We need a robot vacuum cleaner for the appliance brand we supply. It's for flats with hard floors, thin rugs and pets, and they'll take 30,000 a year. They reopen the price every spring, so aim for €60 each, assembled, and remember that every mould has to be paid back out of that volume. We're an injection moulder with a hand assembly line. Our toolroom builds moulds that open and shut, with one side slide at most and nothing that unscrews.

It has to pass under furniture with a 100 mm gap, turn round between chair legs 380 mm apart, cross 10 mm door sills and drive at 0.25 m/s or more. It should sweep right up to the skirting board, stay off the stairs and not mark the furniture. Keep it under 2.6 kg so people can lift it with one hand. The brand has already fixed the label: 14.4 V, 26 W, 90 minutes on a charge, a 0.4 litre bin and 1,000 Pa of suction. Owners must be able to empty the bin and pull hair off the sweeping parts without tools. It has to pass IEC 60335-2-2, and no child's finger may reach the fan with the bin out.

It must work with the dock, remote and adapter they already sell. The dock has two sprung contacts 66 mm apart, 46 mm behind the robot's nose. Dock and remote both talk 38 kHz infrared. The adapter gives 19 V and 0.6 A through a 5.5 x 2.1 barrel plug, and people should be able to plug it straight into the robot too.

The designer's answer:

## What the sill, the rugs and the label ask for

I estimate 2.35 kg, or 23 N, with about 10 N on each drive wheel.

- **Sill:** a 65 mm wheel that mounts a 10 mm edge under 10 N needs 10 × √(32.5² − 22.5²) = 0.23 N m.
- **Rugs:** I allow a drag of 40% of the weight, 9.2 N. That is 4.6 × 0.0325 = 0.15 N m per wheel.
- **Energy:** 26 W for 90 minutes is 39 Wh.

## Fitting it all between chair legs and under a sofa

| Question | Taken | Rival | Why the rival loses |
|---|---|---|---|
| Outline | round, 320 mm | 320 mm wide, square front | corners 226 mm from the centre need 452 mm to turn |
| Bin | lifts out through a lid, fan straight behind | drawer in the rear | it would pass where the fan stands; the fan moves to a corner and the air must turn |
| Drive wheels | sprung arms, 22 mm drop | fixed axles | once the body grounds on a chair's foot, a wheel 1 mm clear has no grip, and no switch can tell |
| Roller motor | above the roller, by belt | in line with it | a 47 mm motor cuts the 127 mm brush to about 80 |
| Floor pan | 3 mm ABS, 0.21 kg | 1 mm steel, 0.53 kg | total 2.67 kg |
| Pack | four cells, 3 Ah | four cells, 2.2 Ah | 14.4 × 2.2 / 26 = 73 minutes |

The roller lies between the drive wheels, and a caster carries the nose. The 0.20 kg pack sits 69 mm ahead of the axle and balances the 0.12 kg fan, about 112 mm behind it. Bumper, brush motors and main board then keep the nose down.

## Drives that share their gears

Price decides here. All wheel and brush motors are brushed cans with moulded spur gears. The side brushes use the wheels' pinion and first two gears, so six gear moulds serve four gearboxes; separate sets would take nine. Straight teeth leave a plain mould.

| Drive | Needs | Gives, at 90% per gear stage or 95% for the belt |
|---|---|---|
| Wheel, 60:1 | 0.15 N m on rugs, 0.23 at a sill | 5.6 mN m × 60 × 0.66 = 0.22 running; 0.85 A × 12.6 mN m/A × 60 × 0.66 = 0.42 at the current limit |
| Side brush, 21:1 | 0.03 N m allowed | 2.9 mN m × 21 × 0.73 = 0.045 |
| Roller, 3:1 | 0.03 N m allowed | 13 mN m × 3 × 0.95 = 0.037 |

Without that limit, a motor stalled at 12 V could give 0.65 N m, and the last mesh would carry 0.65 / 0.0136 = 48 N. Over 5.2 mm of face that is 48 / (0.8 × 5.2 × 0.3) = 38 MPa in the nylon pinion, and 9 MPa on rugs. The limit holds the peak to about 25 MPa. The 5 mm axle sees 10 N × 11.5 mm / 12 mm³ = 10 MPa at its outer bush.

## Wheels that follow the floor

The gear case is the swing arm, and the motor lies on its pivot, so the leads hardly flex. A 12 N spring on a lug 24.5 mm above the pivot gives 12 × 24.5 / 59.5 = 5 N at the wheel. That is below the 10 N the wheel carries, so in normal driving the arm rests on its upper stop and the body stays level. A switch reports a dropped wheel.

## From skirting board to bin

Two side brushes turn inward. Their hubs stand 88 mm out and the tufts reach 78 mm, so they sweep 6 mm past the body's side. The roller's bristles reach 1 mm into the floor.

A bought radial blower with a 45 mm impeller runs at 19,000 rpm: 1.2 × 44.8² × 0.46 = 1,100 Pa. An axial fan of that diameter and speed gives roughly a quarter. Bars over its inlet leave gaps of 4.4 mm at most. The exhaust leaves through 149 holes of 3.4 mm, about 1,350 mm² against the inlet's 490. All run along one direction, so one slide draws them.

The bin must seal, yet lift straight up. The fan duct's face leans 8 degrees, so the bin's lip meets the foam only over the last 1.15 / tan 8° = 8 mm. An upright face would rub all the way.

## Furniture, stairs and the dock

The bumper slides 4 mm and breaks a light barrier after 1.2. From 0.34 m/s, stopping in the other 2.8 mm would take 21 m/s²; the tyres give about 5. Infrared sensors behind the bumper's window, which are not drawn, therefore have to slow the robot first. They also replace a costly rotating laser. A rubber strip stands 1.2 mm proud near the bumper's foot, where an upright leg touches first.

Five cliff sensors look down: one 30 mm ahead of the caster roller's axis, one 56.5 mm ahead of each drive wheel's axle, and one 52 mm behind it. Without the rear pair the robot could back over an edge and fall on someone. Stopping within those 52 mm from 0.34 m/s takes 0.34² / (2 × 0.052) = 1.1 m/s², and the tyres give about 5. The receiver for dock and remote stands in a dome that rises 9 mm above the crown, and a plated cone over it turns light from all round down onto it. The dome rides on the bumper, so a low sofa edge that meets it also trips the barrier.

## Pieces and how we make them

| Pieces | Material | Process | What that asks of the shape |
|---|---|---|---|
| Chassis, housing, bumper, top panel, lid | ABS | moulded; panel and lid lacquered | 0.6° draft; most shut-off edges lean 3.5° |
| Bin and cover | clear PC | moulded | one slide for the bin's outlet |
| Gears | acetal and PA6 in turn | moulded | gate pips clear of the thrust faces |
| Arms, brush gear cases, caster | acetal | moulded | pins and bushes pressed in |
| Belt case and cover | PA6 | moulded | bearing seat in the core |
| Wheels, tyres | ABS, TPE | moulded, overmoulded | two rows of blocks, parted between |
| Axles | free-cutting steel | turned, milled | knurl and 4 mm square |
| Roller core, blades | ABS, TPE | extruded, sawn | constant section |
| Roller rod | stainless steel | cut and headed | head retains the end block |
| Charging plates | nickelled brass | stamped | tabs fold over the floor |
| Gaskets, flap | foam, rubber | die-cut | flat |
| Boards | FR4 | etched, placed | most sockets at the edges |

Motors, blower, pack, filter, belt, bearings, bushes, switches, lid latch and screws are bought.

## Wiring, assembly and service

Leads from the rear run beside the bin well, and only the fan's own starts in the exhaust space. Neighbouring sockets differ in series or pin count. Looms to the top shell have slack, so they are plugged with the shell 70 mm up.

Wheel, brush, roller and fan modules are built aside and screwed onto the chassis. The main board follows, then the bin, then the complete top shell, held by six screws from below. Pack, hatch, roller and brushes go in last.

In use, the bin lifts out by two finger pockets. The roller guard unclips, and the roller slides 6 mm off its hexagon and drops out. The caster's roller pulls out too, and the side brushes pull off their posts. A screw through the hub would call for a screwdriver, so the screw stays in the post, and the hub's soft lip clips over its head.

## Check against the brief

| Target | Verdict |
|---|---|
| 100 mm gap | met: 88 mm over the dome, 94 with the larger bin |
| Turn within 380 mm | met: 334 mm, as the axle lies 6 mm behind the centre; tufts bend |
| 10 mm sill | to be tested: torque suffices, but at a square edge grip has to reach 23.5 / 22.5 = 1.04 of the force that presses the tyre on the edge, where plain rubber gives about 0.6, so the tread blocks must hook it, and be deepened if they slip; the pan is at exactly 10 mm, sloping runners must lift the roller guard, 4 mm off the floor, over the edge, and a hanging wheel has only its spring for grip |
| 0.25 m/s | met: 6,000 rpm / 60 gives 0.34 m/s at 12 V |
| Skirting board | met along straight walls: 6 mm past the side; missed in corners, see below |
| Stairs | to be tested before release, forward and in reverse: the rear sensors leave 52 mm to stop in, but stand 13 mm further in than the wheels' middle, so edges that run aslant need trying too |
| No marks on furniture | to be tested |
| 2.6 kg | estimated at 2.35 kg; to be weighed |
| 14.4 V, 26 W, 90 minutes | to be tested: 43.2 Wh / 26 W = 100 minutes. An average above 43.2 / 1.5 = 28.8 W, which steady rug work may draw, falls short: the draw on each floor has to be worked out, and the pack given larger cells if it is higher |
| 0.4 litre | met only as the tub's volume, about 0.41; missed as room for dust, about 0.35 with the filter in. Bin, deck and lid must rise by 6 mm, as 50 cm³ / (13.3 × 8.3 − 8 × 1.5 cm²) = 0.51 cm, with the strip over the filter left out; the dome then stands 94 mm high |
| 1,000 Pa | 1,100 Pa at the fan; to be tested at the mouth |
| No tools | met for bin, roller and caster; to be tested for the side brushes. To pass the 4.2 mm screw head, the hub's 3.4 mm lip stretches by 0.8 / 3.4 = 24%, which TPU bears; how hard it pulls off, and whether the clip holds on rugs, has to be tested |
| IEC 60335-2-2, child's finger | gaps 4.4 mm at most; to be tested |
| Dock, remote, adapter | contacts match, 2 × 33 = 66 mm apart and 160 − 114 = 46 mm behind the nose, as does the 5.5 x 2.1 socket; reception to be tested |
| One slide, no unscrewing | no thread is moulded, and the side openings of housing, bumper and bin each face one way; the toolroom has to confirm the other pieces' partings |
| €60 | not costed; shared gears, brushed motors and infrared sensing serve it. Parts, hand assembly and the moulds' share over 30,000 a year have to be summed before tooling starts |

The model still has the lower bin, deck and lid. How the bumper's top, the receiver and the wheel housings, which end 0.2 mm under the deck, follow the rise has to be worked out first.

These weak spots remain:

- A square corner keeps about 23 mm unswept. Longer tufts have to be tried, or the brand asked whether it will do.
- The charge current is held at 0.5 A to suit the adapter, so a charge takes at least six hours.
- Left and right wheel modules are mirror images, which costs eight moulds where four would serve identical ones.

design.py (build123d, millimetres) builds the pieces and their assembly, and ends with product, the parts list, where each made piece names the folder of its shop programs. Its other words: bodies: what moves as one, the first standing still; joins: how the copies of a body hold; joints: a tree, each at 0 in the pose drawn; flexible: thin and springy; stops: copies that meet at the end of a range; couples: gears, screws, belts and cables; followers: pushed along until they touch; rolls: how it runs on the floor; springs: their two ends; cables: drawn only; order: each copy with the way it comes from, and how far; show: about six seconds of the product at work; set: formed after fitting; along: threaded on before the wire is fixed; bends: pressed aside as the other moves; limbs: a latch, tab or flap that bends as part of its piece; yearly: how many are made in a year; spec: the ratings, loads, sizes and flows of such a product; drives: what moves each axis; tools: tool points with their payload. Part 1 of 4:

FILE: design.py
"""X to the right, y toward the nose, z up from the floor."""
import math
from collections import defaultdict

from build123d import *


# ---- Mouldings and screws
WALL = 2
DRAFT = 0.6  # degrees
SHUT_OFF = 3.5  # degrees: the lean of an edge along which the mould's halves shut on each other
INSIDE_R, ROOT_R = WALL / 2, WALL / 4  # inside corners between walls, and roots of ribs
GATE_ROOM = 0.6  # extra room for the mark that a gate leaves
PILOT, CLEAR, BOSS, HEAD_ROOM = 2.3, 3.2, 6.2, 6.6  # for 2.9 thread-forming screws
SMALL_PILOT, SMALL_CLEAR, SMALL_BOSS = 1.7, 2.4, 4.8  # for 2.2 thread-forming screws
TINY_PILOT, TINY_BOSS = 1.55, 4.4  # for 2 mm thread-forming screws
EAR = 2.2  # thickness of a screw ear
SIDES = (-1, 1)  # left, right

# ---- Body
BODY_R, SKIRT_Z = 160, 16  # the side wall's lower edge
SHOULDER_R, SHOULDER_Z, SEAM = 157.6, 64, 0.4  # where it steps in and starts to round over
HEIGHT = 88
DECK_Z, DECK_UNDER = 70.4, 68
CROWN_Z, CROWN_R, SKIN = 79, 2100, 2.5  # panel and lid lie on one sphere
TOP_OVAL = (117, 225, -152, 152, 110)  # the rim's outside: front y and radius, rear y and radius, corner radius
LID_OVAL = (65.5, 160, -99.5, 146, 66)
RIM_W, RIM_FLANGE_W, RIM_FLANGE_Z = 3, 11, 71.6
RIM_GATE, RIM_GATE_D, PANEL_GATE = (0, -148.7), 4, (9, 1.1)  # under the rim, and low on the panel's front edge: width and depth
LID_GAP, LID_EDGE_R, PANEL_EDGE = 1.1, 0.8, (4, 1)  # the panel rolls off to the rim: width and fall
SCOOP_WIDE, SCOOP_NARROW, SCOOP_Y, SCOOP_Z, SCOOP_SLOPE = 36, 22, -105.5, 73, 30
GAP_FRONT, GAP_REAR = 0.5, -4.5  # the gap between bumper and housing
GRILLE_ROWS, GRILLE_Z, GRILLE_HALF, GRILLE_PITCH, GRILLE_HOLE = 5, 41, 105, 7, 3.4
SOCKET_ANGLE, SOCKET_W, SOCKET_H, SOCKET_Z = -31, 20, 18, 27.5
SOCKET_FACE_R, SOCKET_FOOT, SOCKET_FOOT_R = 159.3, 14, 145
KEYS = [(-32.7, 86.5), (0, 89.5), (32.7, 86.5)]
DOME_Y, DOME_D, DOME_FOOT_D, DOME_STEP_Z, CAP_T = 136, 20, 21.4, 77, 3

# ---- Bumper
BUMPER_TOP_Z, BUMPER_TRAVEL, BUMPER_YAW = 70, 4, 1.2  # a hit on the flank turns it about the far guide
WINDOW_Z, WINDOW_H, WINDOW_END = 43, 22, 8  # middle, height, degrees from the side to the centre of its round end
STRIP_Z, STRIP_H, STRIP_T = 19, 6, 1.2
PUSH_WALL_X, PUSH_WALL_Y, PUSH_WALL_Z = (36, 66), 100, 60
GUIDE, TONGUE_Z = (58, 88), 62
TOP_GATE, TOP_GATE_D = (40, 104.5), 4  # the gate of the bumper's top lies under the panel
BUMP_SPRING_X, BUMP_SPRING_Z, BUMP_SPRING_L, BUMP_SPRING_D, BUMP_SPRING_WIRE = 47, 63.5, 18, 6, 0.4
FLAG_X, FLAG_Y, FLAG_Z, BUMP_TRIP = 38, (100.2, 105), 51, 1.2  # after so much travel a flag breaks its light barrier
BARRIER, BARRIER_SLOT, BARRIER_PINS = (13, 6, 10.5), 5, (10, 2.54)
SENSOR_R, SENSOR_BOARD_W, SENSOR_BOARD_Z, SENSOR_BOARD_ARC = 147, 12, 53.5, 71
CUP_ANGLES, CUP_Z, FLANGE_R = (-52, -12, 12, 52), 57, 143  # angles from the nose
BUMPER_REST, BUFFER_X = (27, 129), (8, 50, 95)  # where the chassis backs the bumper

# ---- Lid hinge and catch
HINGE_X, HINGE_Y, HINGE_Z, HINGE_W, HINGE_PIN = 18, 77, 72.6, 20, 3.5
NECK_IN, NECK_OUT, NECK_STEM = 15.6, 19.8, (-0.5, 3.6)  # the stem's faces lie behind and ahead of the pivot
LID_OPENS, LID_PUSH = 100, 0.5  # degrees: open past its balance at 88, and pushed in to work the catch
CATCH_Y, CATCH, CATCH_STROKE, STRIKE_Z, STRIKE_PAD_Z = -94.9, (10, 5.6, 10), (-1.6, 3.5), 65, 74

# ---- Chassis
FLOOR_UNDER, FLOOR_Z, PAN_R, TAIL_R = 10, 13, 147, 157.3
POST_Z = 21  # top of the bosses that carry modules
COLUMNS, COLUMN_Z = [(s * x, y) for x, y in ((57, 74), (100, -92), (50, -128)) for s in SIDES], 45
PANEL_SCREWS, PANEL_BOSS_Z = [(0, 71)] + [(s * x, y) for x, y in ((38.5, 68.5), (74, 66), (118, -68), (28, -132)) for s in SIDES], 64.5
EXHAUST_WALL = ((60, -87.5), (112, -112))  # with its mirror image it shuts the fan in with the grille
FLOOR_RIBS = [((0, -128), (50, -128)), ((50, -128), (100, -92)), ((50, -128), (55, -140)), ((100, -92), (110, -102)), ((80, -106.4), (80, -35)),
              ((47, 74), (57, 74)), ((63, -88.9), (104.5, -108.4))]
DECK_RIBS = [((50, -90.4), (50, -128)), ((50, -128), (100, -92)), ((100, -92), (72, -72))]
BAY_X, BAY_Y, BAY_Z, HATCH_SCREW = 46, (26.8, 98.5), 33.1, (52, 60)
BAY_MID = sum(BAY_Y) / 2
PACK, PACK_X, PACK_PAD_X, PACK_PLAY = (75, 70, 19), 7.5, 22, 0.5  # four 18650 cells side by side and their protection board
PACK_PLUG_AT, PACK_PLUG, VH_PITCH = (-38.3, 70), (11.8, 8.5, 16.5), 3.96  # JST VH, mated, under the main board
FINGER_ROOM, FINGER_ROOM_Z = (-BAY_X, -30, 50, 90), 39  # the bay's roof is raised round the plug
SKIDS = [(21, 2, [(145, 10), (122, 3), (112, 3), (102, 10)]), (64, 2, [(55, 10), (30, 3.5), (28, 3.5), (28, 10)])]  # x, width, outline in y and z
WIRE_FORKS = [(142, -38, 40), (-84, -44, 50)]
PLATE_AT, PLATE, PLATE_T, PLATE_TAB = (33, 114), 18, 0.4, 5
PLATE_TABS, BLADE_X, BLADE_W, BLADE_Z = {-1: 0, 1: -4.5}, 3.4, 2.8, 11  # rear and front tab; the blade takes a 2.8 receptacle
POWER_AT, POWER_Z = (-104, -74), 15.5
CLIFFS = [(0, 141, 0), (-127, 50.5, 90), (127, 50.5, 90), (-111, -58, 180), (111, -58, 180)]  # x, y, turn
CLIFF_CUP, CLIFF_SCREW, CLIFF_EAR, CLIFF_BOARD = (16, 9), 11, 1.4, (29, 9.6, 1.2)
CLIFF_EYE_X, CLIFF_SHAFT, CLIFF_STOP, CLIFF_WINDOW, CLIFF_WINDOW_Z = 3.7, 5.5, 4.2, (6, 6.4, 0.5), 0.8  # for a 5 mm emitter
BOARD_T = 1.6
MAIN_Z, MAIN_HALF, MAIN_Y = 44, 50, (43, 117)
MAIN_SCREWS = [(x, y) for y in (60, 90) for x in (-24, 30)]
KEY_BOARD_Z, KEY_SCREWS, KEY_PAD_Z = 64, [(s * 16.3, 86) for s in SIDES], 74
KEY_BOARD_X, KEY_BOARD_Y, KEY_SPRING_D, KEY_SPRING_WIRE = 41, (81.3, 94.5, 98), 10, 0.4
KEY_LAMP_D, KEY_SKIN = 8, 1.2  # the panel is thinned over each lamp
CASTER_Y, CASTER_TRAIL, CASTER_D, CASTER_W, CASTER_SNAP = 117, 6, 16, 11.1, 2.5
FORK_D, FORK_Z, STEM_D, STEM_HEAD_Z, STEM_CLIP_Z = 31, 22.3, 4, 17.6, 33
FORK_NOTCH, FORK_FINGER = (14, 13), (1.3, 15)  # behind the roller: width and top; the snap's spring finger: thickness and root

# ---- Gear trains, measured along the motor's axis from its seat
MODULES, PINION_TEETH, WHEEL_TEETH = (0.5, 0.6, 0.7, 0.8), 12, (30, 34, 36, 34)
SHIFT, THINNING = 0.3, 0.08  # in modules; each tooth is thinned for backlash
GEAR_X = [sum(m * (PINION_TEETH + n) / 2 for m, n in zip(MODULES[:k], WHEEL_TEETH)) for k in range(5)]
WHEEL_FACE = ((3.6, 7), (8.2, 12), (3.6, 7.6), (8.2, 13.4))
PINION_FACE = ((2.8, 7.8), (7, 13.4), (3.4, 8.2), (7.6, 13.6))
HUB_Z, CASE_H, PIN_D, PIN_Z, PIN_L = (3.15, 13.85), 15, 2, 1, 16
MOTOR_SCREW_Y, MOTOR_BOSS = 8.5, 6.5
GATE_X, GATE_PIP = (3.9, 3.9, 3.9, 7.6), 2  # each wheel's gate lies on a pip on its web, outside the thrust faces

# ---- Wheel modules: x rearward from the pivot, y up, z outboard from the motor's seat
WHEEL_D, WHEEL_W, WHEEL_Z, RIM_D, TREADS = 65, 17, 19.5, 57, 24
SEAT_X, AXLE_Y, ARM, ARM_R, DROP = 96, -6, GEAR_X[4], 16.5, 22
PIVOT_Y = AXLE_Y + ARM
ARM_SCREWS = [(x, s * 13.9) for x in (14, 49.3) for s in SIDES]
LUG_Y, LUG_R, RING_D, STUB_D = 24.5, 4.5, 28.6, 7.8
ANCHOR_D, ANCHOR_PLAY = 3, 0.3  # the spring's pin is pressed into the arm, and has play in the cover
POD_X, POD_Y, POD_Z, POD_LIP = (-19.1, 95), (-19.3, 35.3), (-6, WHEEL_Z), 1.8  # the wheel housing
POD_SCREWS, POD_EARS, POD_EAR_W, SPIGOT = [(88.5, 27), (-14.5, 30.7), (-15.4, -15.6)], (-23.2, 99.2), 8, (4, 1)
POD_GATE, POD_RING_Z = (40, 8), POD_Z[0] - 1.5  # the housing's gate lies on a pip, level with the end of its bearing
HOOD_Z, HOOD_FLARE = WHEEL_Z + WHEEL_W + 1.2, 14  # the inside of the cover's hood
POD_SPRING_Z, POD_SPRING_D, POD_SPRING_WIRE = 9.5, 7.5, 1
POD_SPRING_L = math.dist((0, LUG_Y), POD_SCREWS[0]) - 4  # between its pin and the boss
LUG_DROPPED = (LUG_Y * math.sin(math.radians(DROP)), LUG_Y * math.cos(math.radians(DROP)))
DROP_SWITCH_Y, DROP_SWITCH_Z, DROP_LEAD, DROP_LEAD_D = 26.4, -1, (44.5, 28.5), 7.4  # its plug passes through the hole
AXLE_D, AXLE_Z, AXLE_KNURL, KNURL_D, AXLE_FLAT, AXLE_FLAT_Z, AXLE_TAP = 4.96, (-1.6, 32), (4, 13), 5.3, 2, 21, 8
WHEEL_MOTOR = (24.4, 30.8)  # 370 can: diameter, length
ENCODER_T, ENCODER_TAB_X, ENCODER_HALF = 1.2, 9, (6, 12.2)  # motor and board pass through the ring's bearing together
ENCODER_Z = -WHEEL_MOTOR[1] - 1.5 - ENCODER_T  # the board lies on the motor's rear boss

# ---- Side brushes
BRUSH_AT, BRUSH_R, TUFT_W, BRUSH_TURN = (88, 90), 78, 17, {-1: 186, 1: 65}
BRUSH_SEAT_Z, BRUSH_CASE_R, BRUSH_CASE_ANGLE = 32, 15.4, 40
BRUSH_SCREWS, BRUSH_EARS = [(29, -12.8), (29, 12.8), (-12.8, 0)], (-19.5, GEAR_X[3] + 19.2)
BRUSH_POST_AF, BRUSH_POST_Z, BRUSH_ARM_Z, BRUSH_ARM_R = 5, (22.4, 26.4), 6.8, 24
BRUSH_NOSE, BRUSH_LIP = (3.2, 0.9), (3.4, 0.8)  # the post's nose under the screw's head: diameter and length; the hub's lip that clips over the head: bore and thickness
JOURNAL_D, JOURNAL_Z, JOURNAL_CORE = 4.9, 1.2, 2.7  # the output gear's inner end
BRUSH_MOTOR, BRUSH_TABS = (32, 19.5), (12, 3)  # 500 can

# ---- Roller
ROLLER_Z, ROLLER_R, BLADE_R, TUNNEL_R, TUNNEL_X = 20, 21, 20.4, 22.5, 70.2  # bristles and blades bend on the floor
CORE_X, ROLLER_CAP_T, ROLLER_ROD, DRIVE_AF, DRIVE_L = (-60.6, 66.4), 3, (-73, 74), 7, 6
ROD_D, ROD_HEAD = 5 / 32 * 25.4, (6.5, 1.2)
BLOCK, BLOCK_X, ROLLER_BUSH_X, SADDLE_X = 12, (-74.6, -63.8), -72.8, -81  # the roller's idle bearing
CHIMNEY, CHIMNEY_Z = (-35, 35, -16, -4), 45
TUNNEL_SCREWS, TUNNEL_EARS = [(s * 56, 29) for s in SIDES], [(s * 79, -25) for s in SIDES]  # screwed from below, and from above
BELT_SEAT_X, BELT_ANGLE, BELT_CASE_H, BELT_Z, BELT_W = 73, 54, 12, 4.4, 6
BELT_PITCH, BELT_TEETH, PULLEY_TEETH = 2, 68, (42, 14)  # GT2 belt
PULLEY_R = [n * BELT_PITCH / (2 * math.pi) for n in PULLEY_TEETH]
BELT_RUN = BELT_PITCH * (BELT_TEETH - sum(PULLEY_TEETH) / 2)
BELT_C = (BELT_RUN + math.sqrt(BELT_RUN**2 - 8 * (PULLEY_R[0] - PULLEY_R[1]) ** 2)) / 4
BELT_CASE_R, BELT_SET = (16.2, 13), 0.5
PULLEY_BEARING, PULLEY_BEARING_Z, STUB_BEARING, STUB_BEARING_Z = (12, 14.9, 21, 5), -2.2, (5, 6.9, 11, 5), 7.6  # 6801 and 685: bore, inner ring, outside, width
PULLEY_BOSS, PULLEY_BOSS_Z, BEARING_CORNER = 24, -3.2, 0.3  # corner: the 6801's r min
BELT_EARS = [(25.5, 23.2), (-15, 40.2)]  # y, z
BELT_SCREWS = [(24, -11.8), (24, 11.8), (BELT_C + 10.4, 0)]
ROLLER_MOTOR, ROLLER_TABS = (27.7, 47), (10, 4)  # 395 can
GUARD_Z, GUARD_X, GUARD_Y, GUARD_HOOK_X, MOUTH_Y, LEDGE_Y = 4, (-84.5, 72.4), 26.4, 36, (-18.5, 16.5), 22
GUARD_HOOK_W, GUARD_BARB, GUARD_TAB, SCRAPER_H = 5.6, (0.45, 0.8), (24, -36), 6.9  # hook: width at its foot; barb: depth and rise; tab: width and end

# ---- Bin and fan
BIN_X, BIN_Y, BIN_Z, BIN_WALL = 68, (-82, 4), (14, 68.4), 1.6
BIN_INSIDE_R, BIN_OUTSIDE_R, BIN_HOOK_W = BIN_WALL / 2, 1.5 * BIN_WALL, 10.5
BIN_STEP_Y, SHELF_Z, BAND_Z, BAND, BIN_HOOK_Y, COLLAR_Z = -25, 49.4, 61, 1.2, -42, 52.5
FILTER, FILTER_Y, FILTER_FRAME, SCREEN_T = (80, 10, 46), -77.4, 5, 2
SEAL_T, SEAL_Z, GASKET_T = 2, BAND_Z + BIN_WALL + 1.3, 4  # soft foam, squeezed by a quarter to a third
LIP, INLET_SQUEEZE, DUCT_SQUEEZE, DUCT_LEAN = 1.2, 1.05, 1.15, 8  # the bin seals with two thin lips; the rear one leans, and meets its foam in the last 8 mm
WELL_X, WELL_Y, WELL_RAMP_Z = 72, (-89.2, 5.55), (52, 61)  # the front wall holds the bin against the duct
WELL_RIB_X = (50.6, 52.8)  # the rear guides stand beside the duct's window
FAN_Z, DUCT_Y, DUCT_DEPTH, DUCT_MOUTH, DUCT_FLANGE = 40, -88.9, 9.5, (66, 26), (92, 39)
FAN_EAR_X, FAN_EAR_Z, DUCT_FOOT = 31, 17, (41, 8.5)
STAY_X, STAY_Z, STAY, STAY_LEAD = 30, 56, (1.8, 7), (1.5, 2.5)  # ribs behind the duct's flange: thickness and length; lead-in: depth and height
IMPELLER_D, FAN_INLET, FAN_GUARD = 45, 25, (1.2, 5)  # guard: bar and pitch
FAN_LEAD_AT = (-74, -94.1)  # a notch in the exhaust wall

# ---- Subminiature lever switch 13 x 6: it trips at 7.5 degrees and bottoms at 10.5, and is pressed midway between
SWITCH_T, SWITCH_PITCH, LEVER_HINGE, LEVER_L, LEVER_LIFT, LEVER_PRESSED = 5.8, 6.5, (-5.4, 5.3), 10.8, 12.5, 9
LEVER_TRAVEL, LEVER_LEAN = 10.5, math.radians(LEVER_LIFT - LEVER_PRESSED)
DROP_SWITCH_X = LUG_DROPPED[0] + LEVER_HINGE[1] + (LUG_R + 0.15) / math.cos(LEVER_LEAN) + (DROP_SWITCH_Y - LEVER_HINGE[0] - LUG_DROPPED[1]) * math.tan(LEVER_LEAN)

CUT, KEEP, TOOL = Mode.SUBTRACT, Mode.INTERSECT, Mode.PRIVATE
UP = (Align.CENTER, Align.CENTER, Align.MIN)


# ======== Outlines and features that many pieces share
def polar(r, degrees, centre=(0, 0)):
    return centre[0] + r * math.cos(math.radians(degrees)), centre[1] + r * math.sin(math.radians(degrees))


def discs(d, centres=((0, 0),)):
    with BuildSketch() as sketch:
        with Locations(*centres):
            Circle(d / 2)
    return sketch.sketch


def pad(x0, x1, y0, y1, r=0):
    """A rectangle between its edges; r is the corner radius, or a pair for the lower and upper corners."""
    with BuildSketch() as sketch:
        with Locations(((x0 + x1) / 2, (y0 + y1) / 2)):
            Rectangle(abs(x1 - x0), abs(y1 - y0))
        for end, radius in zip((0, -1), r if isinstance(r, tuple) else (r, r)):
            if radius:
                fillet(sketch.vertices().group_by(Axis.Y)[end], radius)
    return sketch.sketch


def tile(w, h, centre=(0, 0), r=0):
    return pad(centre[0] - w / 2, centre[0] + w / 2, centre[1] - h / 2, centre[1] + h / 2, r)


def shape(*corners, r=0):
    with BuildSketch() as sketch:
        Polygon(*corners, align=None)
        if r:
            fillet(sketch.vertices(), r)
    return sketch.sketch


def link(a, ra, b, rb=None):
    """Two circles and the tangents between them."""
    rb = rb or ra
    way = math.degrees(math.atan2(b[1] - a[1], b[0] - a[0]))
    turn = math.degrees(math.acos((ra - rb) / math.dist(a, b)))
    with BuildSketch() as sketch:
        with BuildLine():
            first = ThreePointArc(polar(ra, way + turn, a), polar(-ra, way, a), polar(ra, way - turn, a))
            second = ThreePointArc(polar(rb, way - turn, b), polar(rb, way, b), polar(rb, way + turn, b))
            Line(first @ 1, second @ 0)
            Line(second @ 1, first @ 0)
        make_face()
    return sketch.sketch


def hexagon(across_flats):
    return shape(*[polar(across_flats / math.sqrt(3), 60 * k) for k in range(6)])


def oval(sizes, grow=0):
    """Four tangent arcs: front, rear and two corners, offset by grow."""
    front, front_r, rear, rear_r, corner_r = sizes
    a, b = front - front_r, rear + rear_r
    y = ((front_r - corner_r) ** 2 - (rear_r - corner_r) ** 2 + b * b - a * a) / (2 * (b - a))
    x = math.sqrt((front_r - corner_r) ** 2 - (y - a) ** 2)
    turns = [math.degrees(math.atan2(y - c, x)) for c in (a, b)]
    (x0, y0), (xm, ym), (x1, y1) = (polar(corner_r + grow, t, (x, y)) for t in (turns[0], sum(turns) / 2, turns[1]))
    with BuildSketch() as sketch:
        with BuildLine():
            ThreePointArc((x0, y0), (0, front + grow), (-x0, y0))
            ThreePointArc((-x0, y0), (-xm, ym), (-x1, y1))
            ThreePointArc((-x1, y1), (0, rear - grow), (x1, y1))
            ThreePointArc((x1, y1), (xm, ym), (x0, y0))
        make_face()
    return sketch.sketch


def section(*points):
    """A closed outline; a pair of points in place of one is an arc through the first to the second."""
    edges, last = [], points[0]
    for point in (*points[1:], points[0]):
        if isinstance(point[0], tuple):
            edges.append(Edge.make_three_point_arc(last, *point))
            last = point[1]
        elif point != last:
            edges.append(Edge.make_line(last, point))
            last = point
    with BuildSketch() as sketch:
        make_face(edges)
    return sketch.sketch


def rise(sketch, z0, z1, draft=DRAFT, mode=Mode.ADD, on=Plane.XY):
    """Extrudes the outline from z0 to z1, narrowing by the draft on the way."""
    faces = [f if (f.normal_at().Z > 0) == (z1 > z0) else -f for f in sketch.faces()]
    return extrude([on.location * Pos(Z=z0) * f for f in faces], abs(z1 - z0), taper=draft, mode=mode)


def plate(sketch, z0, z1, mode=Mode.ADD, on=Plane.XY):
    return rise(sketch, z0, z1, 0, mode, on)


def holes(d, centres, z0, z1, on=Plane.XY):
    return plate(discs(d, centres), z0, z1, CUT, on)


def spin(outline, at=(0, 0), mode=Mode.ADD, start=0, arc=360):
    """Revolves an (r, z) outline about a vertical axis."""
    return revolve(Pos(*at) * Rot(Z=start) * Plane.XZ.location * outline, Axis((*at, 0), (0, 0, 1)), arc, mode=mode)


def level(edges, z):
    """Those of the edges that lie flat at the height z."""
    return edges.filter_by(lambda edge: all(abs((edge @ t).Z - z) < 0.01 for t in (0, 0.5, 1)))


def lead_in(d, centres, z, into, size=0.3):
    """Chamfers the mouths of holes that run from z in the direction into (1 or -1)."""
    rise(discs(d + 2 * size + 0.2, centres), z - 0.1 * into, z + into * (size + 0.05), 45, CUT)


def pilots(centres, mouth, end, d=PILOT):
    """Tapered holes for thread-forming screws."""
    rise(discs(d + 0.06, centres), mouth, end, mode=CUT)


def seat(d, centres, mouth, floor):
    """Bore for a pressed bush: straight over its last 2.8 mm, behind a drafted lead."""
    into = math.copysign(1, floor - mouth)
    holes(d - 0.05, centres, mouth, floor)
    rise(discs(d + 0.03, centres), mouth, floor - 2.8 * into, mode=CUT)
    lead_in(d + 0.03, centres, mouth, into)


def ribs(lines, z0, z1):
    """Each line is mirrored to the other side."""
    for (x0, y0), (x1, y1) in lines:
        for s in SIDES:
            rise(link((s * x0, y0), 0.9, (s * x1, y1)), z0, z1)


def screw_bosses(centres, z0, z1, d=BOSS, pilot=PILOT, back=None):
    """Bosses that stand on z0 and take screws from z1. Tall ones are cored from the back of their wall, which keeps the mould's pins short."""
    rise(discs(d + 2 * abs(z1 - z0) * math.tan(math.radians(DRAFT)), centres), z0, z1)
    into = math.copysign(1, z0 - z1)
    pilots(centres, z1, z0 if back is None else z1 + into * 3.7 * pilot, pilot)
    if back is not None:
        rise(discs(1.4 * pilot, centres), back, z1 + into * (3.7 * pilot + 1.4), mode=CUT)


def horns(centre, turns, reach, z):
    """Ribs on a boss of the chassis; their tapered tips lead an ear of that half width onto it."""
    for turn in turns:
        at = Pos(*centre) * Rot(Z=turn)
        rise(at * pad(2.2, reach + 1.85, -1.05, 1.05), FLOOR_Z, z)
        rise(at * pad(reach + 0.1, reach + 1.6, -0.8, 0.8), z, z + 2.2, 7)


def switch_seat(screw, peg, z0, z1):
    """Two bosses from z0 up to a lever switch at z1: one takes its screw, the other has a peg."""
    out = math.copysign(1, z1 - z0)
    rise(discs(TINY_BOSS, [screw]), z0, z1)
    rise(discs(3.2, [peg]), z0, z1)
    rise(discs(1.95, [peg]), z1, z1 + out * 3)
    pilots([screw], z1, z1 - out * 4.8, TINY_PILOT)


def mirrored(piece):
    with BuildPart() as other:
        add(piece)
        mirror(about=Plane.XZ, mode=Mode.REPLACE)
    return other.part


def wall_r(z):
    """Outside radius of the side wall."""
    return BODY_R - (BODY_R - SHOULDER_R) * (z - SKIRT_Z) / (SHOULDER_Z - SKIRT_Z)


def crown(below=0):
    """Section of all that lies under the crown, or under a sphere so much lower."""
    arc = [polar(CROWN_R - below, 90 - turn, (0, CROWN_Z - CROWN_R)) for turn in (2.5, 5)]
    return section((0, 40), (0, CROWN_Z - below), tuple(arc), (arc[1][0], 40))


def under_crown(below=0, mode=TOOL):
    return spin(crown(below), mode=mode, start=-70)


def ahead_of(y, mode=TOOL):
    return plate(pad(-200, 200, y, 200), 0, 100, mode)


def along_x(x=0):
    """Sketch in (y, z), drawn along +x."""
    return Plane.YZ.offset(x)


def along_y(y=0):
    """Sketch in (x, z), drawn rearward from y."""
    return Plane.XZ.offset(-y)


def module_frame(side):
    return Plane((side * SEAT_X, PIVOT_Y, WHEEL_D / 2), (0, -1, 0), (side, 0, 0)).location


def brush_frame(side):
    way = Vector(side * math.cos(math.radians(BRUSH_CASE_ANGLE)), -math.sin(math.radians(BRUSH_CASE_ANGLE)), 0)
    return Plane(Vector(side * BRUSH_AT[0], BRUSH_AT[1], BRUSH_SEAT_Z) - way * GEAR_X[3], way, (0, 0, -1)).location


BELT_FRAME = Plane((BELT_SEAT_X, 0, ROLLER_Z), (0, *polar(1, BELT_ANGLE)), (1, 0, 0)).location
DUCT_FRAME = Plane((0, DUCT_Y, FAN_Z), (1, 0, 0), (0, -1, 0)).location
DUCT_FACE = Plane(Rot(X=DUCT_LEAN))  # the flange, in the duct's frame
SOCKET_FRAME = Rot(Z=SOCKET_ANGLE) * Plane((SOCKET_FACE_R, 0, SOCKET_Z), (0, 1, 0), (1, 0, 0)).location


def plan(place):
    return place.position.X, place.position.Y


POD_BOSSES = [(s * (SEAT_X + POD_Z[1] - POD_EAR_W / 2), PIVOT_Y - x) for s in SIDES for x in POD_EARS]
BRUSH_BOSSES = [plan(brush_frame(s) * Pos(x, 0)) for s in SIDES for x in BRUSH_EARS]
DUCT_BOSSES = [(s * DUCT_FOOT[0], DUCT_Y - DUCT_FOOT[1]) for s in SIDES]
SOCKET_BOSSES = [plan(Rot(Z=SOCKET_ANGLE) * Pos(SOCKET_FOOT_R, s * SOCKET_FOOT)) for s in SIDES]
CLIFF_BOSSES = [polar(s * CLIFF_SCREW, turn, (x, y)) for x, y, turn in CLIFFS for s in SIDES]
HATCH_SCREWS = [(s * HATCH_SCREW[0], HATCH_SCREW[1]) for s in SIDES]
CUPS = [polar(SENSOR_R, 90 - turn) for turn in CUP_ANGLES]
GUIDES = [(s * GUIDE[0], GUIDE[1]) for s in SIDES]
BARRIERS = [(s * FLAG_X, FLAG_Y[0] - BUMP_TRIP) for s in SIDES]
BUMP_SEAT_Y = PUSH_WALL_Y - BUMP_SPRING_L
BUMPER_ROCKED = round(GUIDE[0] * math.sin(math.radians(BUMPER_YAW)), 2)  # how far its middle goes in when it turns about one guide


# ======== Body
def pan(front, rear, mode=TOOL):
    """A dish with one section ahead of the bumper gap and another behind it."""
    with BuildPart() as nose:
        spin(front, start=-90)
        ahead_of(GAP_REAR, KEEP)
    with BuildPart() as tail:
        spin(rear, start=90)
        ahead_of(GAP_REAR, CUT)
    return add([nose.part, tail.part], mode=mode) if mode != TOOL else nose.part + tail.part


def hollow_posts(centres, top):
    """Posts on the chassis that take a screw from below."""
    rise(discs(HEAD_ROOM + 4.2, centres), FLOOR_Z, top)
    rise(discs(HEAD_ROOM + 0.6, centres), FLOOR_UNDER, top - WALL, mode=CUT)
    holes(CLEAR, centres, top - WALL, top)


def floor_opening(outline):
    rise(outline, FLOOR_Z, FLOOR_UNDER, mode=CUT)


def skid(x, width, outline):
    """A runner under the floor that lifts the body over a 10 mm sill"""
    with BuildPart() as runner:
        rise(tile(width, 300, (x, 0)), FLOOR_UNDER, 0, 2)
        plate(shape(*outline), -width, width, KEEP, along_x(x))
    return runner.part


def bumper_buffers():
    """Ribs on the front wall, which the bumper meets at the end of its travel"""
    with BuildPart() as buffers:
        for x in BUFFER_X:
            for s in SIDES:
                rise(pad(s * x - 1.1, s * x + 1.1, 100, BODY_R), SKIRT_Z, 26)
        spin(band(SKIRT_Z, 26, -12, -WALL), (0, -BUMPER_TRAVEL - 0.05), KEEP, start=-90)
        holes(2 * 150.2, [(0, 0)], SKIRT_Z, 26)
    return buffers.part


def finger_room(grow=0):
    x0, x1, y0, y1 = FINGER_ROOM
    return pad(x0 - grow, x1 + grow, y0 - grow, y1 + grow, 3 + grow)


def pack_fence(y):
    """A rib with a sloping lead-in, which keeps the pack clear of its plug"""
    x = PACK_X - PACK[0] / 2 - PACK_PLAY
    with BuildPart() as fence:
        rise(pad(-BAY_X - 1, x, y - 0.9, y + 0.9), BAY_Z, FLOOR_Z + 1)
        plate(shape((x + 1, FLOOR_Z + 9), (x - 3, FLOOR_Z + 1), (x + 1, FLOOR_Z + 1)), -2, 2, CUT, along_y(y))
    return fence.part


def make_chassis():
    """Floor pan with the battery bay, the caster well and the seats of all modules"""
    floor = [(PAN_R - 0.6, FLOOR_Z), (0, FLOOR_Z), (0, FLOOR_UNDER), (PAN_R, FLOOR_UNDER)]
    front = shape(*floor, (151.3, 13.5), (151.3, SKIRT_Z), (151.1, 26), (149.3, 26), (149.1, 15))
    rear = shape(*floor, (TAIL_R, SKIRT_Z), (TAIL_R, SOCKET_Z - SOCKET_H / 2), (155, SOCKET_Z - SOCKET_H / 2), (154.8, 17.5))
    caster, well_z = [(0, CASTER_Y)], FORK_Z + 0.7
    fittings = [bumper_buffers(), *[skid(s * x, width, outline) for x, width, outline in SKIDS for s in SIDES]]
    fences = [pack_fence(y) for y in (BAY_Y[0] + 5, BAY_Y[1] - 5)]
    with BuildPart() as chassis:
        pan(front, rear, Mode.ADD)
        plate(pad(-20, 20, -BODY_R, GATE_ROOM - TAIL_R), FLOOR_UNDER, SOCKET_Z, CUT)  # flat for the gate
        add(fittings)
        for x, y, z in WIRE_FORKS:
            rise(tile(8, 2.4, (x, y)), FLOOR_Z, z + 2.5)
            rise(tile(2.9, 4, (x, y)), z + 2.5, z - 2, mode=CUT)
        for s in SIDES:
            for size in ((8, 2.6), (2.6, 8)):  # posts that carry a hand's weight on the bumper
                rise(tile(*size, (s * BUMPER_REST[0], BUMPER_REST[1])), FLOOR_Z, BUMPER_TOP_Z - WALL - 0.2)
            rise(pad(s * 147.9, s * 150.4, -16, 16, 0.6), FLOOR_Z + 0.4, 61)  # blinds behind the bumper gap
            rise(link((s * BAY_X, HATCH_SCREW[1]), 7.2, (s * HATCH_SCREW[0], HATCH_SCREW[1])), FLOOR_Z, FLOOR_Z + 2 * WALL)
        rise(discs(BOSS + 0.2, HATCH_SCREWS), FLOOR_Z + 2 * WALL, 24.5)
        # Battery bay, caster well, switch recess and the lower rim of the roller tunnel
        rise(pad(-BAY_X - WALL, BAY_X + WALL, BAY_Y[0] - WALL, BAY_Y[1] + WALL, 3), FLOOR_Z, BAY_Z + WALL)
        rise(finger_room(WALL), FLOOR_Z, FINGER_ROOM_Z + 1.6)
        rise(discs(FORK_D + 6.6, caster), FLOOR_Z, well_z + WALL)
        rise(tile(25, 20, POWER_AT, 4), FLOOR_Z, POWER_Z + 1.8)
        rise(tile(2 * TUNNEL_X + 4.8, 2 * (TUNNEL_R + WALL), r=1), FLOOR_Z, ROLLER_Z)
        rise(pad(-BAY_X + 3, BAY_X - 3, TUNNEL_R + 1, BAY_Y[0]), FLOOR_Z, ROLLER_Z)
        ribs(FLOOR_RIBS, FLOOR_Z, FLOOR_Z + 5)
        hollow_posts(COLUMNS, COLUMN_Z)
        hollow_posts(TUNNEL_SCREWS, ROLLER_Z)
        rise(pad(-BAY_X, BAY_X, *BAY_Y, 1), FLOOR_UNDER, BAY_Z, mode=CUT)
        for x, y in HATCH_SCREWS:
            rise(link((x * 0.7, y), 5.2, (x, y)), FLOOR_UNDER, FLOOR_Z + WALL, mode=CUT)
        pilots(HATCH_SCREWS, FLOOR_Z + WALL, 23.3)
        rise(tile(6, 2 * GATE_ROOM, (0, BAY_Y[0])), FLOOR_UNDER, FLOOR_UNDER + WALL, mode=CUT)  # for the hatch's gate
        rise(finger_room(), FLOOR_UNDER, FINGER_ROOM_Z, mode=CUT)
        plate(tile(PACK_PLUG[0] + 1.2, PACK_PLUG[1] + 6, PACK_PLUG_AT, 1), FINGER_ROOM_Z, MAIN_Z, CUT)
        add(fences)
        rise(discs(FORK_D + 2, caster), FLOOR_UNDER, well_z, mode=CUT)
        plate(discs(8.4, caster), FORK_Z + 0.05, well_z)  # thrust collar
        rise(discs(8.4, caster), well_z, STEM_CLIP_Z)
        holes(STEM_D + 0.2, caster, FORK_Z, STEM_CLIP_Z)
        lead_in(STEM_D + 0.2, caster, FORK_Z + 0.05, 1)
        rise(tile(21, 16, POWER_AT, 2), FLOOR_UNDER, POWER_Z, mode=CUT)
        plate(tile(13.5, 8.5, POWER_AT), POWER_Z, POWER_Z + WALL, CUT)  # cut-out of a 15 x 10.5 rocker switch
        # Roller opening, with a ledge for the guard's hooks
        rise(tile(2 * TUNNEL_X, 2 * TUNNEL_R + 0.6), ROLLER_Z, FLOOR_Z, mode=CUT)
        floor_opening(tile(2 * TUNNEL_X - 0.4, 2 * LEDGE_Y))
        rise(pad(SADDLE_X, -60, -BLOCK / 2 - 0.35, BLOCK / 2 + 0.35), ROLLER_Z, FLOOR_UNDER, mode=CUT)
        floor_opening(pad(BELT_SEAT_X - 0.2, 88.5, -15.5, 16.5, 1))
        floor_opening(pad(TUNNEL_X - 2, BELT_SEAT_X + 1, -9.8, 9.8))
        holes(PULLEY_BOSS + 0.3, [(0, ROLLER_Z)], 0, 6, along_x(TUNNEL_X - 2.5))
        rise(pad(GUARD_TAB[0] / -2, GUARD_TAB[0] / 2, GUARD_TAB[1] - 12, -GUARD_Y - 1.5, 4), FLOOR_UNDER, FLOOR_UNDER + 1.2, 30, CUT)  # for a finger behind the guard's tab
        for s in SIDES:
            # Openings for arm and wheel, the brush's boss and the charging plate's tabs
            floor_opening(pad(s * (SEAT_X - 3.8), s * (SEAT_X + WHEEL_Z + 1.5), AXLE_Y - 24, PIVOT_Y - 1, 2))
            floor_opening(pad(s * (SEAT_X + WHEEL_Z - 2), s * (SEAT_X + WHEEL_Z + WHEEL_W + 1.2), AXLE_Y - 33, AXLE_Y + 39, 3))
            floor_opening(discs(14, [(s * BRUSH_AT[0], BRUSH_AT[1])]))
            for t, x, width in (*[(t, x, PLATE_TAB) for t, x in PLATE_TABS.items()], (1, BLADE_X, BLADE_W)):
                floor_opening(tile(width + 0.4, 1.4, (s * PLATE_AT[0] + x, PLATE_AT[1] + t * (PLATE / 2 + 0.6))))
            plate(pad(s * 44, s * 45.6, BIN_Y[0] + 2, BIN_STEP_Y - 4), FLOOR_Z, BIN_Z[0])  # the bin stands on two rails
            horns((s * TUNNEL_EARS[1][0], TUNNEL_EARS[1][1]), (90 - 90 * s, -90), 3.6, ROLLER_Z)
            horns(plan(brush_frame(s) * Pos(BRUSH_EARS[1], 0)), [t * 90 - s * BRUSH_CASE_ANGLE for t in SIDES], 3.8, BRUSH_SEAT_Z - WALL)
        for x, y in POD_BOSSES:
            horns((x, y), (0, 180, math.copysign(90, y)), POD_EAR_W / 2, POST_Z)
        for x, y, turn in CLIFFS:
            floor_opening(Pos(x, y) * Rot(Z=turn) * tile(CLIFF_CUP[0] + 0.2, CLIFF_CUP[1] + 0.2, r=1.5))
        screw_bosses(POD_BOSSES + DUCT_BOSSES + SOCKET_BOSSES, FLOOR_Z - 0.5, POST_Z)
        screw_bosses(TUNNEL_EARS, FLOOR_Z - 1, ROLLER_Z)
        screw_bosses(BRUSH_BOSSES, FLOOR_Z, BRUSH_SEAT_Z - WALL, back=FLOOR_UNDER)
        screw_bosses(CLIFF_BOSSES, FLOOR_Z, POST_Z, SMALL_BOSS, SMALL_PILOT)
        screw_bosses(MAIN_SCREWS, BAY_Z + WALL - 0.4, MAIN_Z)
    return chassis.part


def side_wall(top, inset=0):
    """Outside of the side wall and its shoulder, from the skirt up to the flat top; or a surface so far inside it."""
    r, z, shoulder = TOP_OVAL[3], top - inset, SHOULDER_R - (inset or SEAM)
    bend = (r + 0.68 * (shoulder - r), SHOULDER_Z + 0.68 * (z - SHOULDER_Z))
    return section((0, SKIRT_Z), (BODY_R - inset, SKIRT_Z), (SHOULDER_R - inset, SHOULDER_Z), (shoulder, SHOULDER_Z), (bend, (r, z)), (0, z))


def bin_outline(grow=0):
    return pad(-BIN_X - grow, BIN_X + grow, BIN_Y[0] - grow, BIN_Y[1] + grow, (20 + grow, 12 + grow))


def well_outline(grow=0):
    return pad(-WELL_X - grow, WELL_X + grow, WELL_Y[0] - grow, WELL_Y[1] + grow, (21 + grow, 14 + grow))


def bin_well(mode=TOOL):
    return rise(well_outline(), DECK_Z + 3, BIN_Z[0], mode=mode)


def well_windows(mode=TOOL):
    """The well's wall is open over the roller and round the duct's flange. The windows widen downward"""
    outlines = ((pad(-90, 90, BIN_STEP_Y - 5.7, 30), CHIMNEY_Z + 0.5), (tile(DUCT_FLANGE[0] + 0.6, 6, (0, DUCT_Y - 2.4)), FAN_Z + DUCT_FLANGE[1] / 2 + 0.3))
    return [rise(outline, top, BIN_Z[0] - 1, -SHUT_OFF, mode) for outline, top in outlines]


def bin_guides():
    """Ribs in the well: the rear ones lead the bin's foot past the duct's gasket, and those at the sides centre its band"""
    x, y, (rear_z, side_z) = BIN_X + BAND + 0.1, BIN_Y[0] - BAND - 0.1, WELL_RAMP_Z
    with BuildPart() as guides:
        for s in SIDES:
            rise(pad(s * WELL_RIB_X[0], s * WELL_RIB_X[1], WELL_Y[0] - 1, y), BIN_Z[0], DECK_UNDER)
            rise(pad(s * x, s * (WELL_X + 1), -60, -57.8), BIN_Z[0], DECK_UNDER)
        plate(shape((y, rear_z), (WELL_Y[0], DECK_UNDER), (-65, DECK_UNDER), (-65, rear_z)), -60, 60, CUT, along_x())
        plate(shape((x, side_z), (WELL_X, DECK_UNDER), (-WELL_X, DECK_UNDER), (-x, side_z)), -4, 4, CUT, along_y(-59))
    return guides.part.solids()


def duct_stays():
    """Ribs behind the well hook over the duct's flange, and back it against the gasket's push and the fan's weight"""
    (thick, length), (lead, lead_h), half, lean = STAY, STAY_LEAD, DUCT_FLANGE[1] / 2, math.radians(DUCT_LEAN)
    y = DUCT_Y - half * math.tan(lean) - WALL / math.cos(lean)
    with BuildPart() as stays:
        for s in SIDES:
            for front, end in ((WELL_Y[0] - 1, FAN_Z + half + 1), (y, STAY_Z)):
                rise(pad(s * STAY_X - thick / 2, s * STAY_X + thick / 2, y - length, front), DECK_UNDER, end)
        plate(shape((y, STAY_Z + lead_h), (y - lead, STAY_Z), (y, STAY_Z)), -WELL_X, WELL_X, CUT, along_x())
    return stays.part.solids()


def lid_turned(degrees):
    return Pos(0, HINGE_Y, HINGE_Z) * Rot(X=-degrees) * Pos(0, -HINGE_Y, -HINGE_Z)


def behind_gap(mode=TOOL):
    """All that lies behind the housing's end faces, which lean by the draft."""
    lean = 100 * math.tan(math.radians(DRAFT))
    return plate(shape((GAP_REAR + lean * 0.3, 100), (GAP_REAR - lean * 0.7, 0), (-200, 0), (-200, 100)), -200, 200, mode, along_x())


def socket_notch(mode=TOOL):
    return rise(Rot(Z=SOCKET_ANGLE) * tile(20, SOCKET_W + 0.8, (BODY_R, 0)), SKIRT_Z - 1, SOCKET_Z + SOCKET_H / 2 + 0.1, mode=mode)


def grille_holes():
    """Staggered rows; the band has round ends."""
    spots = []
    for row in range(GRILLE_ROWS):
        off = row - GRILLE_ROWS // 2
        count = 2 * GRILLE_HALF // GRILLE_PITCH + 1 - abs(off)
        spots += [((k - (count - 1) / 2) * GRILLE_PITCH, GRILLE_Z + off * GRILLE_PITCH * 0.66) for k in range(count)]
    return spots


def make_housing():
    """Rear side wall and deck, with the bin well."""
    thick, pushed, guides, stays = DECK_Z - DECK_UNDER, under_crown(SKIN + 0.05), bin_guides(), duct_stays()
    with BuildPart() as well:
        rise(well_outline(WALL), DECK_UNDER + 1, BIN_Z[0])
        for s in SIDES:
            rise(link((s * EXHAUST_WALL[0][0], EXHAUST_WALL[0][1]), 1.1, (s * EXHAUST_WALL[1][0], EXHAUST_WALL[1][1])), DECK_UNDER + 1, FLOOR_Z + 5.7)
        spin(pad(0, BODY_R + 10, SKIRT_Z, DECK_Z).cut(side_wall(DECK_Z, 1)), mode=CUT, start=90)  # ends inside the side wall
        rise(tile(7, 12, FAN_LEAD_AT), FLOOR_Z + 5, FLOOR_Z + 10, mode=CUT)
        well_windows(CUT)
    with BuildPart() as deck:  # its front lies back from the bumper's top
        plate(oval(TOP_OVAL, -8), DECK_UNDER, DECK_Z)
        for s in SIDES:
            plate(pad(s * (PUSH_WALL_X[0] - 1.5), s * (PUSH_WALL_X[1] + 4), PUSH_WALL_Y - BUMPER_TRAVEL - 1, 130), DECK_UNDER, DECK_Z, CUT)
    with BuildPart() as ledge:  # the lid meets it when it is pushed in
        rise(oval(LID_OVAL, -1.2), DECK_Z, CROWN_Z)
        rise(oval(LID_OVAL, -2.9), CROWN_Z, DECK_Z, mode=CUT)
        for gap in (pad(-36, 36, 0, 80), pad(-24, 24, -120, 0), *[pad(s * 38, s * 74, -120, -60) for s in SIDES]):
            rise(gap, CROWN_Z, DECK_Z, mode=CUT)
        add(lid_turned(-LID_PUSH) * pushed, mode=KEEP)
    with BuildPart() as housing:
        spin(side_wall(DECK_Z), start=90)
        spin(side_wall(DECK_Z, thick), mode=CUT, start=90)
        behind_gap(KEEP)
        add([deck.part, well.part])
        roots = level(housing.edges(Select.LAST), DECK_UNDER).filter_by_position(Axis.Y, -115, WELL_Y[1] + WALL).filter_by_position(Axis.X, -100, 100)
        ends = housing.edges(Select.LAST).filter_by(lambda edge: edge.bounding_box().size.Z > 40 and abs(edge.center().X) > EXHAUST_WALL[0][0])
        fillet(roots + ends.filter_by_position(Axis.Y, -115, EXHAUST_WALL[0][1] + 1), INSIDE_R)
        add(ledge.part)
        socket_notch(CUT)
        for s in SIDES:
            # Hinge saddle
            rise(tile(HINGE_W + 6, 6.8, (s * HINGE_X, HINGE_Y)), DECK_Z, HINGE_Z + 1.2)
            plate(link((HINGE_Y, HINGE_Z), HINGE_PIN / 2 + 0.1, (HINGE_Y, HINGE_Z + 4)), -HINGE_W, HINGE_W, CUT, along_x(s * HINGE_X))
            rise(pad(s * HINGE_X - HINGE_W / 2 - 0.3, s * HINGE_X + HINGE_W / 2 + 0.3, HINGE_Y - NECK_OUT - 1, HINGE_Y + NECK_STEM[1] + 0.7), HINGE_Z + 2, DECK_UNDER, mode=CUT)
            # Seat of a bumper spring, with a window over its peg
            rise(pad(s * BUMP_SPRING_X - 3.5, s * BUMP_SPRING_X + 3.5, BUMP_SEAT_Y - 2.4, BUMP_SEAT_Y + 0.05), DECK_UNDER, PUSH_WALL_Z)
            plate(discs(4, [(s * BUMP_SPRING_X, BUMP_SPRING_Z)]), -3, 1, on=along_y(BUMP_SEAT_Y))
            plate(pad(s * BUMP_SPRING_X - 2.4, s * BUMP_SPRING_X + 2.4, BUMP_SEAT_Y - 0.1, BUMP_SEAT_Y + 3.6), DECK_Z, BUMP_SPRING_Z + 2.01, CUT)
        # Shouldered posts that guide the bumper
        rise(discs(9, GUIDES), DECK_UNDER, TONGUE_Z + WALL + 0.15)
        plate(discs(BOSS, GUIDES), TONGUE_Z + WALL + 0.15, TONGUE_Z - 0.15)
        pilots(GUIDES, TONGUE_Z - 0.15, DECK_UNDER + 0.8)
        ribs(DECK_RIBS, DECK_UNDER, DECK_UNDER - 5)
        screw_bosses(COLUMNS, DECK_UNDER, COLUMN_Z, back=DECK_Z)
        screw_bosses(KEY_SCREWS, DECK_UNDER + 1.4, KEY_BOARD_Z, SMALL_BOSS, SMALL_PILOT)
        rise(discs(BOSS + 4.4, PANEL_SCREWS), DECK_UNDER, PANEL_BOSS_Z - WALL)
        rise(discs(BOSS + 0.6, PANEL_SCREWS), DECK_Z, PANEL_BOSS_Z, mode=CUT)
        holes(CLEAR, PANEL_SCREWS, PANEL_BOSS_Z - WALL, PANEL_BOSS_Z)
        holes(KEY_SPRING_D + 0.5, KEYS, DECK_UNDER, DECK_Z)
        holes(RIM_GATE_D + 1, [RIM_GATE], DECK_Z - GATE_ROOM, DECK_Z)  # for the rim's gate
        plate(tile(CATCH[0] + 0.2, CATCH[1] + 0.2, (0, CATCH_Y)), DECK_UNDER - INSIDE_R, DECK_Z, CUT)
        bin_well(CUT)
        rise(well_outline(0.8), DECK_Z, DECK_Z - 1.6, 30, CUT)
        add(guides)
        add(stays)
        add(grille_pins(0.5), mode=CUT)  # exhaust
    return housing.part


def grille_pins(past):
    """One pin along y for each hole, from outside to so far past the wall's inside."""
    pins = []
    for x, z in grille_holes():
        inside = math.sqrt((wall_r(z) - DECK_Z + DECK_UNDER - past) ** 2 - (abs(x) + GRILLE_HOLE / 2) ** 2)
        pins.append(Solid.make_cylinder(GRILLE_HOLE / 2, 9, Plane((x, -inside, z), z_dir=(0, -1, 0))))
    return pins


def rim_pocket(mode=TOOL):
    """Room for the panel's gate; it opens through the flange"""
    (width, depth), y = PANEL_GATE, TOP_OVAL[0] - RIM_W
    return rise(pad(-width / 2 - 1, width / 2 + 1, y - 2, y + GATE_ROOM + 0.3), DECK_Z, RIM_FLANGE_Z + depth + GATE_ROOM, SHUT_OFF, mode)


def make_rim():
    """The bright frame; its flange lies under the panel."""
    with BuildPart() as rim:
        rise(oval(TOP_OVAL), DECK_Z, CROWN_Z, 2)
        under_crown(0.1, KEEP)
        fillet(rim.faces().filter_by(GeomType.SPHERE)[0].outer_wire().edges(), 1.6)
        rise(oval(TOP_OVAL, 0.15 - RIM_W), CROWN_Z, RIM_FLANGE_Z, 1, CUT)
        plate(oval(TOP_OVAL, -RIM_FLANGE_W), DECK_Z, RIM_FLANGE_Z, CUT)
        rim_pocket(CUT)
        plate(link(TOP_GATE, TOP_GATE_D / 2 + 1, (TOP_GATE[0], TOP_GATE[1] - BUMPER_TRAVEL)), DECK_Z, RIM_FLANGE_Z, CUT)  # the bumper's gate slides in this notch
    return rim.part

def scoop(grow=0):
    y = LID_OVAL[2] + 2
    return shape((-SCOOP_WIDE / 2 - 1 - grow, y), (-SCOOP_NARROW / 2 - grow, SCOOP_Y - grow), (SCOOP_NARROW / 2 + grow, SCOOP_Y - grow),
                 (SCOOP_WIDE / 2 + 1 + grow, y), (SCOOP_NARROW / 2, y + 12), (-SCOOP_NARROW / 2, y + 12), r=3 + grow)


def make_top_panel():
    """The crowned top, of translucent ABS under dark lacquer. The touch symbols, which are etched through the lacquer and lit from below, are left off."""
    with BuildPart() as room:
        rise(oval(TOP_OVAL, -RIM_W - 0.15 - WALL), RIM_FLANGE_Z, CROWN_Z, 1)
        under_crown(SKIN, KEEP)
        rise(scoop(1.4), CROWN_Z, RIM_FLANGE_Z, 1, CUT)
    with BuildPart() as lamps:
        rise(discs(KEY_LAMP_D, KEYS), KEY_PAD_Z, CROWN_Z, 3)
        under_crown(KEY_SKIN, KEEP)
    with BuildPart() as outside:
        rise(oval(TOP_OVAL, -RIM_W - 0.15), RIM_FLANGE_Z, CROWN_Z + 1, 1)
        under_crown(0, KEEP)
        top = outside.faces().filter_by(GeomType.SPHERE)[0]
        chamfer(top.edges().filter_by(GeomType.BSPLINE), *PANEL_EDGE, reference=top)
        fillet(outside.faces().filter_by(GeomType.SPHERE)[0].edges().filter_by(GeomType.BSPLINE), 12)
    with BuildPart() as panel:
        add(outside.part)
        add(room.part, mode=CUT)
        rise(discs(BOSS + 0.2, PANEL_SCREWS), CROWN_Z, PANEL_BOSS_Z)
        plate(discs(KEY_SPRING_D + 2, KEYS), KEY_PAD_Z, CROWN_Z)  # seats of the key springs
        add(lamps.part, mode=CUT)
        for s in SIDES:  # caps of the hinge saddles, and the lid's stop
            for t in SIDES:
                plate(tile(2.4, 5, (s * HINGE_X + t * (HINGE_W / 2 + 1.7), HINGE_Y)), HINGE_Z + HINGE_PIN / 2 + 0.1, CROWN_Z)
            plate(tile(HINGE_W, 7, (s * HINGE_X, HINGE_Y - 10.5)), HINGE_Z + 1, CROWN_Z)
            plate(Pos(HINGE_Y, HINGE_Z) * Rot(Z=-LID_OPENS) * neck_stem(0.05), -HINGE_W / 2 - 0.4, HINGE_W / 2 + 0.4, CUT, along_x(s * HINGE_X))
        under_crown(0, KEEP)
        for x, y in PANEL_SCREWS:
            pilots([(x, y)], PANEL_BOSS_Z, CROWN_Z - (x * x + y * y) / (2 * CROWN_R) - 1.9)
        plate(oval(LID_OVAL, LID_GAP / 2), DECK_Z, CROWN_Z + 1, CUT)
        opening = [edge for face in panel.faces(Select.LAST).filter_by(GeomType.CYLINDER) for edge in face.edges()]
        fillet([edge for edge in opening if math.dist(edge @ 0.5, (0, 0, CROWN_Z - CROWN_R)) > CROWN_R - 0.1], 1)  # the lid's arms swing past this edge
        rise(scoop(0.6), CROWN_Z - 2, SCOOP_Z, SCOOP_SLOPE, CUT)
    return panel.part


def neck_stem(grow=0):
    """The straight part of a hinge arm, about the pivot; its rear face is the open lid's stop."""
    rear, front = NECK_STEM
    return shape((rear - grow, 0), (rear - grow - 0.2, -NECK_IN - 1), (front - 0.2, -NECK_IN - 1), (front, 0))


def neck_slab(side, mode=TOOL):
    """The tapered slice in which a hinge arm lies; it has the arm's width at the pivot."""
    width = HINGE_W + 2 * (CROWN_Z - HINGE_Z) * math.tan(math.radians(SHUT_OFF))
    return rise(tile(width, 60, (side * HINGE_X, HINGE_Y)), CROWN_Z, HINGE_Z - NECK_OUT - 1, SHUT_OFF, mode)


def make_lid():
    """Oval lid with two goose-neck arms and a strike. Logo and finger mark are printed."""
    rear, front = NECK_STEM
    neck = section((-NECK_OUT - 0.1, 4.4), (-NECK_OUT, 0), (polar(NECK_OUT, 225), (0, -NECK_OUT)), (front - 1.2, -NECK_OUT), (front - 0.2, 1 - NECK_OUT), (front, 0),
                   (((rear + front) / 2, (front - rear) / 2), (rear, 0)), (rear - 0.19, -NECK_IN), (polar(NECK_IN, 225), (-NECK_IN, 0)), (-NECK_IN, 4.4))
    with BuildPart() as rib:
        plate(oval(LID_OVAL, -9).cut(oval(LID_OVAL, -10.2), pad(-40, 40, 0, 80), pad(-8, 8, -120, 0)), DECK_Z, CROWN_Z)
        under_crown(SKIN + 1.6, CUT)
        rise(tile(40, 1.6, (0, sum(CHIMNEY[2:]) / 2)), CROWN_Z, BIN_Z[1] + 2.7)  # keeps the bin from riding up
        for x in (s * HINGE_X + t * 7 for s in SIDES for t in SIDES):
            rise(pad(x - 0.8, x + 0.8, 15, HINGE_Y - NECK_IN), CROWN_Z, DECK_Z + 1.5)
    arms = []
    for s in SIDES:
        with BuildPart() as arm:
            plate(Pos(HINGE_Y, HINGE_Z) * discs(2 * NECK_IN + 2), -HINGE_W, HINGE_W, on=along_x(s * HINGE_X))
            plate(oval(LID_OVAL, -LID_GAP / 2), PUSH_WALL_Z, CROWN_Z, KEEP)  # web under the lid's edge
            plate(Pos(HINGE_Y, HINGE_Z) * neck, -HINGE_W, HINGE_W, on=along_x(s * HINGE_X))
            neck_slab(s, KEEP)
            rise(oval(LID_OVAL, NECK_IN - NECK_OUT - LID_GAP / 2 + 0.3), PUSH_WALL_Z - 5, CROWN_Z, mode=CUT)
            for t in SIDES:
                plate(discs(HINGE_PIN, [(HINGE_Y, HINGE_Z)]), t * (HINGE_W / 2 - 0.5), t * (HINGE_W / 2 + 2.8), on=along_x(s * HINGE_X))
        arms.append(arm.part)
    strike = [(0.6, 0), (1.7, 1.8), (1.7, 2.6), (1.1, 2.8), (1.1, 8.6), (1.2, 12)]
    with BuildPart() as lid:
        plate(oval(LID_OVAL, -LID_GAP / 2), DECK_Z, CROWN_Z + 1)
        under_crown(SKIN, CUT)
        add([rib.part, *arms])
        plate(Pos(0, STRIKE_Z) * shape(*strike, *[(-x, z) for x, z in strike[::-1]]), -1.4, 1.4, on=along_y(CATCH_Y))
        plate(pad(-4.2, 4.2, LID_OVAL[2] + 1, CATCH_Y + 2), STRIKE_PAD_Z, CROWN_Z)
        under_crown(0, KEEP)
        fillet(lid.faces().filter_by(GeomType.SPHERE).sort_by(SortBy.AREA)[-1].outer_wire().edges(), LID_EDGE_R)
    return lid.part


def make_lid_catch():
    """Case of the bought push-push latch; its flange seats on z = 0"""
    w, t, deep = CATCH
    with BuildPart() as case:
        plate(tile(w, t), -deep, 0)
        plate(tile(w + 2.4, t), 0, 1)
        for s in SIDES:  # snap wedges
            plate(shape((s * (w / 2 - 0.1), -2.45), (s * (w / 2 + 0.6), -2.45), (s * (w / 2 - 0.1), -7)), -1.5, 1.5, on=Plane.XZ)
        plate(tile(5.4, 3.8), 1 - deep, 1, CUT)
    return case.part


def make_catch_jaws():
    """The latch's slider, drawn latched; z = 0 under the strike. Its spring throws it out of the case, where the jaws fly open"""
    half = [(2.6, -1), (2.6, 5), (1.8, 5), (1.15, 3.6), (1.15, 2.85), (1.9, 2.6), (1.9, -0.02)]
    with BuildPart() as jaws:
        plate(shape(*half, *[(-x, z) for x, z in half[::-1]]), -1.8, 1.8, on=Plane.XZ)
    return jaws.part


def make_socket_holder():
    """Recessed plate for the charging socket; z points out of the body."""
    foot_y, foot_z = POST_Z - SOCKET_Z, SOCKET_FOOT_R - SOCKET_FACE_R
    with BuildPart() as holder:
        rise(tile(SOCKET_W, SOCKET_H, r=0.8), -6, 0)
        plate(pad(-SOCKET_FOOT - 4, SOCKET_FOOT + 4, foot_y, SOCKET_H / 2 + 2, 1), -6, -4.2)  # flange behind the wall
        rise(tile(SOCKET_W - 3.6, SOCKET_H - 3.6, r=1), 0, -4, 3, CUT)
        holes(8.2, [(0, 0)], -6, -4)
        for s in SIDES:  # slotted feet
            rise(pad(s * (SOCKET_FOOT - 4), s * (SOCKET_FOOT + 4), foot_y - 0.07, foot_y + EAR + 0.07), -6, foot_z - 3.5)
            plate(link((s * SOCKET_FOOT, foot_z), CLEAR / 2, (s * SOCKET_FOOT, foot_z - 8), CLEAR / 2 + 0.15), -10, 10, CUT, Plane.XZ)
    return holder.part


def make_battery_hatch():
    """Battery hatch with two sunk screw ears"""
    with BuildPart() as hatch:
        plate(pad(0.3 - BAY_X, BAY_X - 0.3, BAY_Y[0] + 0.3, BAY_Y[1] - 0.3, 0.8), FLOOR_UNDER, FLOOR_UNDER + WALL)
        plate(link(HATCH_SCREWS[0], 4.9, HATCH_SCREWS[1]), FLOOR_UNDER, FLOOR_UNDER + WALL)
        rise(discs(9.6, HATCH_SCREWS), FLOOR_UNDER + WALL, FLOOR_Z + WALL)
        rise(discs(HEAD_ROOM - 0.4, HATCH_SCREWS), FLOOR_UNDER, FLOOR_Z, mode=CUT)
        holes(CLEAR, HATCH_SCREWS, FLOOR_Z, FLOOR_Z + WALL)
    return hatch.part


PLATE_TAB_Z = FLOOR_Z - FLOOR_UNDER + (0.75 * math.pi - 1) * PLATE_T + 2.5  # before it is folded
